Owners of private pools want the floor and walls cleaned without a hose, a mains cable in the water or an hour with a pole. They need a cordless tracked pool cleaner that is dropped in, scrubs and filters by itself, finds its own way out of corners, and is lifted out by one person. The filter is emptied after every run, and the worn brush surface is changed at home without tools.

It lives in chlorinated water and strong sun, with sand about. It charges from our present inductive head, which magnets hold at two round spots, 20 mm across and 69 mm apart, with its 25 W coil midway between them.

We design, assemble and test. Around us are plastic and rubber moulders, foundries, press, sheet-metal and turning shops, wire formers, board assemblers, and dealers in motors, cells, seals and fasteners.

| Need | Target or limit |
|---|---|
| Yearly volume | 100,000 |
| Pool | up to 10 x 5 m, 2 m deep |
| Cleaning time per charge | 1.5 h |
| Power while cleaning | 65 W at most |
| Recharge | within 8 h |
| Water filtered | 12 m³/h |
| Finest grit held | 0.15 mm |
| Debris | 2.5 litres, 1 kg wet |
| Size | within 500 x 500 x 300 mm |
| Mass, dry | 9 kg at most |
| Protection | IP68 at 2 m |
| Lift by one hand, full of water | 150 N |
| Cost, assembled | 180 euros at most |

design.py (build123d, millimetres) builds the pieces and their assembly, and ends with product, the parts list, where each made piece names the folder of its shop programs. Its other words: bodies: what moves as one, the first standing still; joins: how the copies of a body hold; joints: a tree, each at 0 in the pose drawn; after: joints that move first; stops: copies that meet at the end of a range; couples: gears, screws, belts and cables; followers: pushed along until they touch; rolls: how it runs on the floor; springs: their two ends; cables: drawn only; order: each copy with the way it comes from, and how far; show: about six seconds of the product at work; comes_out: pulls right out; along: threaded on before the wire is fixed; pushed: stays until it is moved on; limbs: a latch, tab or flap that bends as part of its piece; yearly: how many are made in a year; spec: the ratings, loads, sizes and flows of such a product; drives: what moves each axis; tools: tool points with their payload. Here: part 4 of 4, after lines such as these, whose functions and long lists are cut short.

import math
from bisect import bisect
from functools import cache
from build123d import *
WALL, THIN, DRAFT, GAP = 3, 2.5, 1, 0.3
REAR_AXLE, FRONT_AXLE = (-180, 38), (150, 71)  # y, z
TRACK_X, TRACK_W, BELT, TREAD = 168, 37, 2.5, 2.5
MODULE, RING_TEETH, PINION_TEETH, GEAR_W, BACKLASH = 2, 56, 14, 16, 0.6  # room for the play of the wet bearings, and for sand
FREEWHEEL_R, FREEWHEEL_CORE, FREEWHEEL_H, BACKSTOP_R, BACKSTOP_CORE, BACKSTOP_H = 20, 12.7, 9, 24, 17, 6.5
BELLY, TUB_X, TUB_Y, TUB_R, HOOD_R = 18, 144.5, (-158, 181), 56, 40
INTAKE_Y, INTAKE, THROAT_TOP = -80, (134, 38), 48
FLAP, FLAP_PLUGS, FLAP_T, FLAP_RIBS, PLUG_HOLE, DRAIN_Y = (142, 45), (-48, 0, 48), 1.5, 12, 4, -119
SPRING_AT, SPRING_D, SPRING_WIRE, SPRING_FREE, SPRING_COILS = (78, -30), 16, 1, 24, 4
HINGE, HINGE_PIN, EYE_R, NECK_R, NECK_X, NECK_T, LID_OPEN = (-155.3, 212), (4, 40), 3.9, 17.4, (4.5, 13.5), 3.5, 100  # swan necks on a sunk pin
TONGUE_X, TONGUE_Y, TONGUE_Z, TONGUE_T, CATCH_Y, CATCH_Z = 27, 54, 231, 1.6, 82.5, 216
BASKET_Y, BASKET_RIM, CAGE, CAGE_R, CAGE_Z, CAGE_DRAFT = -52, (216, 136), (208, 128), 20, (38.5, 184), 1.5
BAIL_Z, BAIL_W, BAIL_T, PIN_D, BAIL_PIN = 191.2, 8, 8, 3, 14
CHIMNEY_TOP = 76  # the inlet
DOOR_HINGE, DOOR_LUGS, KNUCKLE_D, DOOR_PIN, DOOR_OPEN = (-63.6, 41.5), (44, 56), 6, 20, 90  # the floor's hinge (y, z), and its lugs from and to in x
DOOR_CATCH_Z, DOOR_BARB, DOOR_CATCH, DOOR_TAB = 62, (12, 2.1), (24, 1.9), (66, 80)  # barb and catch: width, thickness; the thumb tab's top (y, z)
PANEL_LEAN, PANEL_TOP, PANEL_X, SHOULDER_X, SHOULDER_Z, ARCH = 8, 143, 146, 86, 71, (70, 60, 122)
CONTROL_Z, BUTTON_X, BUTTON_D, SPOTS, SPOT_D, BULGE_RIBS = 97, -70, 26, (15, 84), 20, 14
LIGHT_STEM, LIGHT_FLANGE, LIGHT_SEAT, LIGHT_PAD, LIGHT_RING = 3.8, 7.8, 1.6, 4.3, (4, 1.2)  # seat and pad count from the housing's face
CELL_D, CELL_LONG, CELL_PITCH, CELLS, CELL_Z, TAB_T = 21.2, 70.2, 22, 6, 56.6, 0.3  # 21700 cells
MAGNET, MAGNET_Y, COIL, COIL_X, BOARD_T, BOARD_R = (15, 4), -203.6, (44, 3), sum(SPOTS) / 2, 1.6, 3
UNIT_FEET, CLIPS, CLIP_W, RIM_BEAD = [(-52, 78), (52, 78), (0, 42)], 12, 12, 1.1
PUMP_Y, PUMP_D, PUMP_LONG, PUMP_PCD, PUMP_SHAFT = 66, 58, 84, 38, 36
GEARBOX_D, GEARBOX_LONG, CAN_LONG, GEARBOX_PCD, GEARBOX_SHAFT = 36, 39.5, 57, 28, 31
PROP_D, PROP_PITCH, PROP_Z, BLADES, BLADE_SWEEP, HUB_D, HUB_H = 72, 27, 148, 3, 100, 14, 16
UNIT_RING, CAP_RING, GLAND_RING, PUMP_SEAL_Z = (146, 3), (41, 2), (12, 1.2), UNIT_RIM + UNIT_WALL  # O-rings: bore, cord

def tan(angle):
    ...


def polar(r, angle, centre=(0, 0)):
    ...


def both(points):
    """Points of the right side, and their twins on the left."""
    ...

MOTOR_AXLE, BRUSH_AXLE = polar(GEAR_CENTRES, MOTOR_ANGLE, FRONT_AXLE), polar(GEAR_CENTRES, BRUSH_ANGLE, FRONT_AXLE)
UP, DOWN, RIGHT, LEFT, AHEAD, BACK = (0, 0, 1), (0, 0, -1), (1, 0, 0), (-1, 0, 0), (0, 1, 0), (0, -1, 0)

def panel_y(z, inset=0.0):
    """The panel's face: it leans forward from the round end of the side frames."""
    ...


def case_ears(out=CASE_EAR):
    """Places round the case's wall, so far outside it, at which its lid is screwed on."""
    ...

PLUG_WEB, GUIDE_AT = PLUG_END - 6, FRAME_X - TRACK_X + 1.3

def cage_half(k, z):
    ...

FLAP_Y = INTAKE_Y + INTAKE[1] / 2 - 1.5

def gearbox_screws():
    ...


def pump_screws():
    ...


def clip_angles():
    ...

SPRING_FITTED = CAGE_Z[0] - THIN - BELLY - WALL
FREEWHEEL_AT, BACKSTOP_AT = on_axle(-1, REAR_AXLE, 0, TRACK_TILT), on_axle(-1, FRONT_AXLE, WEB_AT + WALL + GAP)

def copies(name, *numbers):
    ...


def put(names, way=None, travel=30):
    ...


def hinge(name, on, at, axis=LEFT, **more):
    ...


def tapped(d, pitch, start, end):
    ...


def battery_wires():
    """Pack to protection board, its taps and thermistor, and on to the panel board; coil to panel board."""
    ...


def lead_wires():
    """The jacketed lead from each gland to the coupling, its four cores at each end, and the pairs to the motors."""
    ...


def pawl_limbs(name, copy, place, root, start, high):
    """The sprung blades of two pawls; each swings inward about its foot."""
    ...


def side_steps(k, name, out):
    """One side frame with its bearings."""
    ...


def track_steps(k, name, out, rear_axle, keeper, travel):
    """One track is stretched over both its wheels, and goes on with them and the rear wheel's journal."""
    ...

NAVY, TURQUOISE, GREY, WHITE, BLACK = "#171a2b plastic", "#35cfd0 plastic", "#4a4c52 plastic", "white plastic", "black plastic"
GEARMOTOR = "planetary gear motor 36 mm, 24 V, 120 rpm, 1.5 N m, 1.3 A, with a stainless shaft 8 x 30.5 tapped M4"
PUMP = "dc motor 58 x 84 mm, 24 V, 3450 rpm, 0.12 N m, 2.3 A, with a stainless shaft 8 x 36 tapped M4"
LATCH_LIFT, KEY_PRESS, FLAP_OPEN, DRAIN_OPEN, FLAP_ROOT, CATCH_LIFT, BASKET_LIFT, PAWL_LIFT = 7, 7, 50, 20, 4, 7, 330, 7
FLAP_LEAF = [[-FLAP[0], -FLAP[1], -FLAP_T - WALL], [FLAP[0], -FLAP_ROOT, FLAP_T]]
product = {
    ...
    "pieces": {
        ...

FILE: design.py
        **{name: {"bought": "ORING {}x{}".format(*size), "material": "rubber NBR"} for name, size in (  # 50 Shore A, greased
            ("Lid ring", UNIT_RING), ("Cap ring", CAP_RING), ("Gland ring", GLAND_RING), ("Light ring", LIGHT_RING))},
        **{f"Lead {half}": {"bought": f"moulded cable {half} M12 A, 4 poles, 4 A, IP68", "material": "TPU", "finish": "black rubber", "grams": 14} for half in ("plug", "socket")},
        "Magnet": {"bought": "MAGNET {}x{}".format(*MAGNET)},
        "Gland": {"bought": "GLAND M12"},
        "Relief valve": {"bought": "one-way pressure relief valve M12 x 1.5, opens at 0.2 bar, IP68", "material": "PA6", "finish": BLACK, "grams": 2, "threads": [{**tapped(12, 1.5, (0, 0, 0), (0, 0, -8)), "male": True}]},
        "Gland nut": {"bought": "gland locknut M12 x 1.5, nylon", "material": "PA6", "finish": BLACK, "grams": 1, "threads": [tapped(12, 1.5, (0, 0, 0), (0, 0, 4))]},
        "Shaft seal": {"bought": "rotary shaft seal 8 x 22 x 7, type A, nbr, stainless spring", "material": "rubber NBR", "finish": "black rubber", "grams": 5.1},
        "Gearbox": {"bought": GEARMOTOR, "material": "steel", "finish": "steel", "grams": 182, "threads": [tapped(3, 0.5, (*p, 0), (*p, -7)) for p in gearbox_screws()]},
        "Drive motor": {"bought": GEARMOTOR, "material": "steel", "finish": "zinc steel", "grams": 215},
        "Drive shaft": {"bought": GEARMOTOR, "material": "stainless steel 316", "finish": "stainless steel", "grams": 13, "threads": [tapped(4, 0.7, (0, 0, GEARBOX_SHAFT - 0.5), (0, 0, GEARBOX_SHAFT - 11.5))]},
        "Pump motor": {"bought": PUMP, "material": "steel", "finish": "zinc steel", "grams": 900, "threads": [tapped(4, 0.7, (x, 0, 0), (x, 0, -8)) for x, _ in pump_screws()]},
        "Pump shaft": {"bought": PUMP, "material": "stainless steel 316", "finish": "stainless steel", "grams": 21, "threads": [tapped(4, 0.7, (0, 0, PUMP_SHAFT), (0, 0, PUMP_SHAFT - 11))]},
        "Cell": {"bought": "lithium-ion cell 21700, 3.6 V, 5000 mAh", "material": "steel", "finish": "#3c78c8 plastic", "grams": 69},
        "Cell ring": {"bought": "self-adhesive fish-paper insulating ring for 21700 cells", "material": "card", "finish": "#3f7a5a plastic", "grams": 0.1},
        "Protection board": {"bought": "6S lithium-ion protection board 10 A with balancing, thermistor and a 10k temperature output", "material": "FR4", "finish": "green", "grams": 6},
        "Charging coil": {"bought": "wireless charging receiver coil 44 mm, 24 uH, 25 W, litz wire on ferrite", "material": "copper", "finish": "copper", "grams": 20},
    },
    "bodies": {
        "frame": ["Chassis-1"],
        "travel": ["Drive shaft-1", "Pinion-1", "Pinion screw-1"],
        "right front wheel": ["Front wheel-1", "Front cover-1"],
        "rear axle": ["Rear wheel-1", "Rear cap-1", "Drive plug-1", "Cross shaft-1", "Lag plug-1", *copies("Axle screw", 2)],
        "left rear wheel": ["Rear wheel-2", "Rear cap-2"],
        "left front wheel": ["Front wheel-2", "Front cover-2"],
        "brush": ["Brush tube-1", "Brush sleeve-1", *copies("Brush plug", 2), "Brush axle-1", "Brush pinion-1", "Pinion screw-2", "Brush washer-1", "Brush screw-1"],
        "pump": ["Pump shaft-1", "Propeller-1", "Propeller screw-1"],
        "lid": ["Lid-1", "Grille-1", "Lid duct-1", "Basket cover-1", "Latch-1", *copies("Duct screw", 4), *copies("Latch screw", 2)],
        "basket": ["Basket cage-1", "Basket rim-1", *copies("End mesh", 2), *copies("Side mesh", 2), *copies("Rim screw", 4), *copies("Bail pin", 2), *copies("Floor pin", 2)],
        "basket floor": ["Basket floor-1", "Flap-2"],
        "bail": ["Bail-1"],
    },
    "joins": [
        *[[piece, "Chassis-1", "snap"] for piece in ("Skirt-1", "Flap-1")],
        *[[spring, "Chassis-1", "press"] for spring in copies("Basket spring", 2)],
        *[[f"{name} cover-1", f"{name} frame-1", "snap"] for name in ("Right", "Left")],
        *[[half, "Chassis-1", "clamp"] for half in ("Lead socket-1", "Lead plug-1")],
        *[[f"{cap}-{k}", f"{wheel}-{k}", "snap"] for cap, wheel in (("Front cover", "Front wheel"), ("Rear cap", "Rear wheel")) for k in (1, 2)],
        ["Brush sleeve-1", "Brush tube-1", "press"], *[[plug, "Brush tube-1", "glue"] for plug in copies("Brush plug", 2)],
        ["Shaft seal-1", "Drive cap-1", "press"], *[[seal, "Motor lid-1", "press"] for seal in copies("Shaft seal", 2, 3)],
        *[[clip, "Motor lid-1", "snap"] for clip in copies("Rim clip", CLIPS)],
        ["Rear panel-1", "Rear housing-1", "weld"],
        *[[piece, "Rear housing-1", "glue"] for piece in (*copies("Magnet", 2), "Charging coil-1")],
        *[[piece, "Case lid-1", "glue"] for piece in (*copies("Cell", CELLS), "Protection board-1")],
        *[[f"Cell ring-{k}", f"Cell-{k}", "glue"] for k in range(1, CELLS + 1)],
        *[[f"Cell link-{k + j}", f"Cell-{k}", "weld"] for k in range(1, CELLS + 1) for j in (0, 1)],
        *[[piece, "Upper shell-1", "press"] for piece in (*copies("Float", 2), "Rear float-1")], *[[keeper, "Upper shell-1", "snap"] for keeper in copies("Pin keeper", 2)],
        *[[mesh, "Basket cage-1", "weld"] for mesh in (*copies("End mesh", 2), *copies("Side mesh", 2))],
        ["Flap-2", "Basket floor-1", "snap"], *[[pin, "Basket cage-1", "press"] for pin in copies("Floor pin", 2)],
        *[[pin, "Basket rim-1", "press"] for pin in copies("Bail pin", 2)],
    ],
    "joints": [
        hinge("travel", "frame", (TRACK_X, *MOTOR_AXLE)),
        hinge("right front wheel", "frame", (TRACK_X, *FRONT_AXLE)),
        hinge("rear axle", "frame", (0, *REAR_AXLE)),
        hinge("left rear wheel", "frame", (-TRACK_X, *REAR_AXLE)),
        hinge("left front wheel", "frame", (-TRACK_X, *FRONT_AXLE)),
        hinge("brush", "frame", (0, *BRUSH_AXLE)),
        hinge("pump", "frame", (0, PUMP_Y, PROP_Z), UP),
        hinge("lid", "frame", (0, *HINGE), RIGHT, range=[0, LID_OPEN], after={"latch": LATCH_LIFT}, holds_by="hand"),
        {"name": "basket", "type": "slide", "on": "frame", "moves": "basket", "at": [0, BASKET_Y, CAGE_Z[1]], "axis": list(UP), "range": [0, BASKET_LIFT], "after": {"latch": LATCH_LIFT, "lid": LID_OPEN}, "comes_out": True},
        hinge("bail", "basket", (0, BASKET_Y, BAIL_Z), BACK, range=[0, 180], after={"latch": LATCH_LIFT, "lid": LID_OPEN}),
        hinge("basket floor", "basket", (0, BASKET_Y + DOOR_HINGE[0], DOOR_HINGE[1]), range=[0, DOOR_OPEN], after={"latch": LATCH_LIFT, "lid": LID_OPEN, "basket": BASKET_LIFT, "floor catch": CATCH_LIFT},
              holds_by=["Basket floor-1", "Basket cage-1"]),
    ],
    "stops": [{"joint": "lid", "at": LID_OPEN, "between": ["Lid duct-1", "Upper shell-1"]}, *[{"joint": "bail", "at": at, "between": ["Bail-1", "Basket rim-1"]} for at in (0, 180)],
              *[{"joint": "basket floor", "at": at, "between": ["Basket floor-1", "Basket cage-1"]} for at in (0, DOOR_OPEN)]],
    "limbs": [  # each bends along its tongues, membrane or root
        {"name": "latch", "of": "Latch-1", "box": [[-50, 72, 205], [50, 105, 242]], "at": [0, 72, TONGUE_Z - 1], "axis": list(RIGHT), "range": [0, LATCH_LIFT]},
        {"name": "button", "of": "Button-1", "box": [[-4.2, -4.2, -8], [4.2, 4.2, 1]], "at": [BUTTON_X - 4.2, panel_y(CONTROL_Z, -0.3), CONTROL_Z], "axis": [0, tan(PANEL_LEAN), 1], "range": [0, KEY_PRESS]},
        {"name": "floor catch", "of": "Basket floor-1", "box": [[-DOOR_CATCH[0], 58, 44], [DOOR_CATCH[0], 70, DOOR_TAB[1] + 1]], "at": [0, BASKET_Y + cage_half(1, 44) + GAP + DOOR_CATCH[1] / 2, 44], "axis": list(LEFT), "range": [0, CATCH_LIFT]},
        {"name": "inlet flap", "of": "Flap-2", "box": FLAP_LEAF, "at": [0, FLAP_Y - FLAP_ROOT, CHIMNEY_TOP + FLAP_T / 2], "axis": list(LEFT), "range": [0, FLAP_OPEN]},
        {"name": "drain flap", "of": "Flap-1", "box": FLAP_LEAF, "at": [0, DRAIN_Y - FLAP_ROOT, BELLY - FLAP_T / 2], "axis": list(RIGHT), "range": [0, DRAIN_OPEN]},
        *pawl_limbs("freewheel", "Lag plug-1", FREEWHEEL_AT, FREEWHEEL_R, PLUG_WEB, FREEWHEEL_H), *pawl_limbs("backstop", "Backstop-1", BACKSTOP_AT, BACKSTOP_R, 0, BACKSTOP_H),
    ],
    "couples": [
        {"follows": "right front wheel", "drive": "travel", "ratio": PINION_TEETH / RING_TEETH, "between": ["Front wheel-1", "Pinion-1"]},
        {"follows": "brush", "drive": "right front wheel", "ratio": RING_TEETH / PINION_TEETH, "between": ["Brush pinion-1", "Front wheel-1"]},
        {"follows": "rear axle", "drive": "right front wheel", "between": ["Rear wheel-1", "Front wheel-1"], "belt": "Track-1"},
        {"follows": "left front wheel", "drive": "left rear wheel", "between": ["Front wheel-2", "Rear wheel-2"], "belt": "Track-2"},
    ],
    "followers": [{"joint": "left rear wheel", "between": ["Rear wheel-2", "freewheel pawl 1"], "pushed": True},
                  *[{"joint": f"backstop pawl {k}", "between": [f"backstop pawl {k}", "Front wheel-2"], "toward": -1} for k in (1, 2)]],
    # The basket only stands on its springs, and leaves them after 9 mm
    "springs": [{"copy": f"Basket spring-{k + 1}", "from": ["frame", [x, y, BELLY + WALL]], "to": ["basket floor", [x, y, BELLY + WALL + SPRING_FITTED]]} for k, (x, y) in enumerate(both([SPRING_AT]))],
    "drives": [  # speeds at 21.6 V, without the power limit; peaks at the drivers' current limits
        {"joint": "travel", "by": ["Gearbox-1", "Drive shaft-1"], "rated": 1.5, "peak": 2.5, "speed": 640},
        {"joint": "pump", "by": ["Pump motor-1", "Pump shaft-1"], "rated": 0.12, "peak": 0.17, "speed": 17700},
    ],
    # Battery rail: six 21700 cells, 21.6 V (18 to 25.2), 5 Ah -> protection board (10 A, taps, thermistor) -> panel board J1 -> 5 A fuse.
    # Motor rail: 21.6 V, 3 A in work and 4 A at most, switched on the panel board; the button cuts it, and it is off while charging -> J2 -> lead 4 x 0.5 mm2
    #   (plus, minus, two serial lines) through both glands and the M12 coupling -> main board J1.
    # Logic rails: 3.3 V, 50 mA, one regulator on each board, for controllers, lights, button, gyroscope and accelerometer.
    # Charging rail: coil, 25 W -> panel board J3 -> bridge, held at 27 V by a switch that shorts the coil -> BQ24650 charger, 0.9 A and 25.2 V -> battery rail.
    #   It runs from the coil alone, so that it wakes a flat pack; the pack's thermistor reaches it by J1's third wire.
    # Pump motor, 2.3 A: low-side FET, soft start, cut at 3.2 A -> main board J2 -> red and black.
    # Travel motor, 0.7 A on the floor: DRV8870 bridge, limit 2.2 A -> main board J3 -> red and black. The pump slows while the travel motor is at its limit.
    # Power limit: the main board holds the pump to 50 W, and both motors together to 63 W.
    # There are no brakes or encoders: a shunt for each motor tells a stall, or a pump that runs in air.
    # Leads end in keyed JST plugs on the two boards, and are soldered at motors, cell links and protection board.
    "cables": [*battery_wires(), *lead_wires()],
    "order": [
        put("Chassis-1"), put(["Skirt-1", "Flap-1"], DOWN), put(copies("Basket spring", 2), UP, 170),
        {"group": "battery", "steps": [put("Case lid-1"), put(copies("Gland ring", 2, 3), AHEAD), put(["Gland-2", "Relief valve-1"], AHEAD), put(copies("Gland nut", 2, 3), BACK), put("Case seal-1", BACK),
                                       put([*copies("Cell", CELLS), "Protection board-1"], BACK), put(copies("Cell ring", 1, 3, 5), UP), put(copies("Cell ring", 2, 4, 6), DOWN),
                                       put(copies("Cell link", 2, 4, 6), UP), put(copies("Cell link", 1, 3, 5, 7), DOWN)]},
        {"group": "rear housing", "steps": [put("Rear housing-1"), put(copies("Light ring", 4), BACK), put(["Button-1", *copies("Light pipe", 4)], BACK), put("Rear panel-1", BACK, 50), put([*copies("Magnet", 2), "Charging coil-1"], AHEAD, 90),
                                            put("Panel board-1", AHEAD, 90), put(copies("Panel screw", 4), AHEAD, 90), put("@battery", AHEAD, 80), put(copies("Case lid screw", len(case_ears())), AHEAD, 60)]},
        put("@rear housing", BACK, 70), put(copies("Case screw", 4), AHEAD, 20),
        {"group": "gearmotor", "steps": [put("Drive cap-1"), put("Shaft seal-1", LEFT, 90), put(["Gearbox-1", "Drive motor-1", "Drive shaft-1"], LEFT, 110), put(copies("Gearbox washer", 4), RIGHT),
                                         put(copies("Gearbox screw", 4), RIGHT, 40), put("Cap ring-1", LEFT, 50)]},
        {"group": "pump", "steps": [put("Motor lid-1"), put(["Shaft seal-2", "Gland ring-1"], UP, 40), put(["Shaft seal-3", "Gland-1"], UP, 40), put("Gland nut-1", DOWN), put(["Pump motor-1", "Pump shaft-1"], DOWN, 60), put(copies("Pump washer", 2), UP, 40),
                                    put(copies("Pump screw", 2), UP, 50), put("Main board-1", DOWN, 80), put(copies("Board screw", 4), DOWN, 90)]},
        {"group": "motor unit", "steps": [put("Motor tub-1"), put("@gearmotor", RIGHT, 50), put(copies("Cap screw", 4), RIGHT, 110), put("Lid ring-1", UP), put("@pump", UP, 100),
                                          *[put(f"Rim clip-{k + 1}", (*polar(1, angle), 0), 20) for k, angle in enumerate(clip_angles())],
                                          put("Throat ring-1", UP, 40), put("Propeller-1", UP), put("Propeller screw-1", UP), put("Shroud-1", UP), put(copies("Shroud screw", 3), UP, 100)]},
        *side_steps(1, "right", RIGHT), *side_steps(2, "left", LEFT),
        {"group": "brush", "steps": [put("Brush tube-1"), put("Brush sleeve-1", RIGHT, 270), put("Brush plug-1", RIGHT), put("Brush plug-2", LEFT)]},
        put("@brush", DOWN, 90), put("Brush holder-1", RIGHT, 60), put("Brush holder-2", LEFT, 60), put(copies("Holder screw", 1, 2), RIGHT, 50), put(copies("Holder screw", 3, 4), LEFT, 50),
        put("Brush axle-1", RIGHT, 350), put("Brush washer-1", LEFT, 50), put("Brush screw-1", LEFT, 60),
        {"put": ["@motor unit"], "path": [[-43, 0, 0], [0, 0, 170]]}, put(copies("Unit screw", 3), DOWN),
        {"group": "coupling", "steps": [put("Lead socket-1"), put("Lead plug-1", AHEAD)]}, put("@coupling", UP, 130),
        put(["Pinion-1", "Brush pinion-1"], RIGHT, 50), put(copies("Pinion screw", 2), RIGHT),
        *track_steps(1, "right", RIGHT, [put("Drive plug-1", RIGHT, 60), put("Cross shaft-1", LEFT, 50), put("Axle screw-1", RIGHT)], "Retaining disc-1", 400),
        *track_steps(2, "left", LEFT, [put("Lag plug-1", LEFT, 60)], "Backstop-1", 60),
        {"group": "shell", "steps": [put("Upper shell-1"), {"put": ["Deck-1"], "path": [[0, -16, 3], [0, 0, 70]]}, put(copies("Deck screw", 4), DOWN, 130), put("Handle liner-1", DOWN, 100), put(copies("Liner screw", 2), DOWN, 110), put([*copies("Float", 2), "Rear float-1"], DOWN, 110)]},
        put("@shell", UP, 150), put(copies("Shell screw", 4), UP, 90),
        {"group": "basket", "steps": [put("Basket cage-1"), *[put(mesh, UP, 150) for mesh in (*copies("End mesh", 2), *copies("Side mesh", 2))], put("Basket rim-1", UP), put(copies("Rim screw", 4), UP),
                                      put("Bail-1", UP), put("Bail pin-1", AHEAD), put("Bail pin-2", BACK),
                                      {"group": "inlet", "steps": [put("Basket floor-1"), put("Flap-2", UP)]}, put("@inlet", DOWN, 50), put("Floor pin-1", RIGHT), put("Floor pin-2", LEFT)]},
        put("@basket", UP, 220),
        {"group": "lid", "steps": [put("Lid-1"), put(["Grille-1", "Latch-1"], DOWN, 70), put(copies("Latch screw", 2), DOWN, 50), put("Lid duct-1", DOWN, 70), put("Basket cover-1", DOWN, 60),
                                   put(copies("Duct screw", 4), DOWN, 50), put("Hinge pin-1", RIGHT, 60), put("Pin keeper-1", RIGHT), put("Pin keeper-2", LEFT)]},
        put("@lid", UP, 70),
    ],
    "tools": [{"on": "Basket floor-1", "at": [0, BASKET_Y, 80], "payload_kg": 1}],  # wet leaves and sand
    "rolls": {"along": list(AHEAD), "wheels": [["right front wheel", "Front wheel-1"], ["rear axle", "Rear wheel-1"], ["left rear wheel", "Rear wheel-2"], ["left front wheel", "Front wheel-2"]], "driven_by": "right front wheel"},
    "show": [
        {"move": {"button": KEY_PRESS}, "seconds": 0.2}, {"light": True, "move": {"button": 0, "pump": 360, "inlet flap": FLAP_OPEN}, "seconds": 0.3},
        {"move": {"travel": 1440, "pump": 3600}, "seconds": 2.2, "steady": True},
        {"move": {"freewheel pawl 1": PAWL_LIFT, "freewheel pawl 2": PAWL_LIFT}, "seconds": 0.1},
        {"move": {"travel": 720, "pump": 5400}, "seconds": 1.1, "steady": True},  # it swings round its left track
        {"move": {"freewheel pawl 1": 0, "freewheel pawl 2": 0, "inlet flap": 0, "latch": LATCH_LIFT}, "seconds": 0.3}, {"move": {"lid": LID_OPEN}, "seconds": 0.8},
        {"move": {"bail": 90}, "seconds": 0.4}, {"move": {"basket": BASKET_LIFT}, "seconds": 0.8},
        {"move": {"floor catch": CATCH_LIFT}, "seconds": 0.2}, {"move": {"basket floor": DOOR_OPEN}, "seconds": 0.5},
    ],
    "spec": {"size": [420, 430, None], "grams": 8100, "volts": 21.6, "watts": 65, "ip": 68, "run_hours": 1.5,
             "flows": [{"of": "water", "bar": 0.05, "in": [0, INTAKE_Y, BELLY + 5], "out": [0, -85, 235], "open": {"inlet flap": FLAP_OPEN}, "bore": 20}],
             "loads": [{"on": "Upper shell-1", "newtons": 150, "way": list(UP), "at": [0, 150, 228]}]},  # lifted by the handle, full of water
}
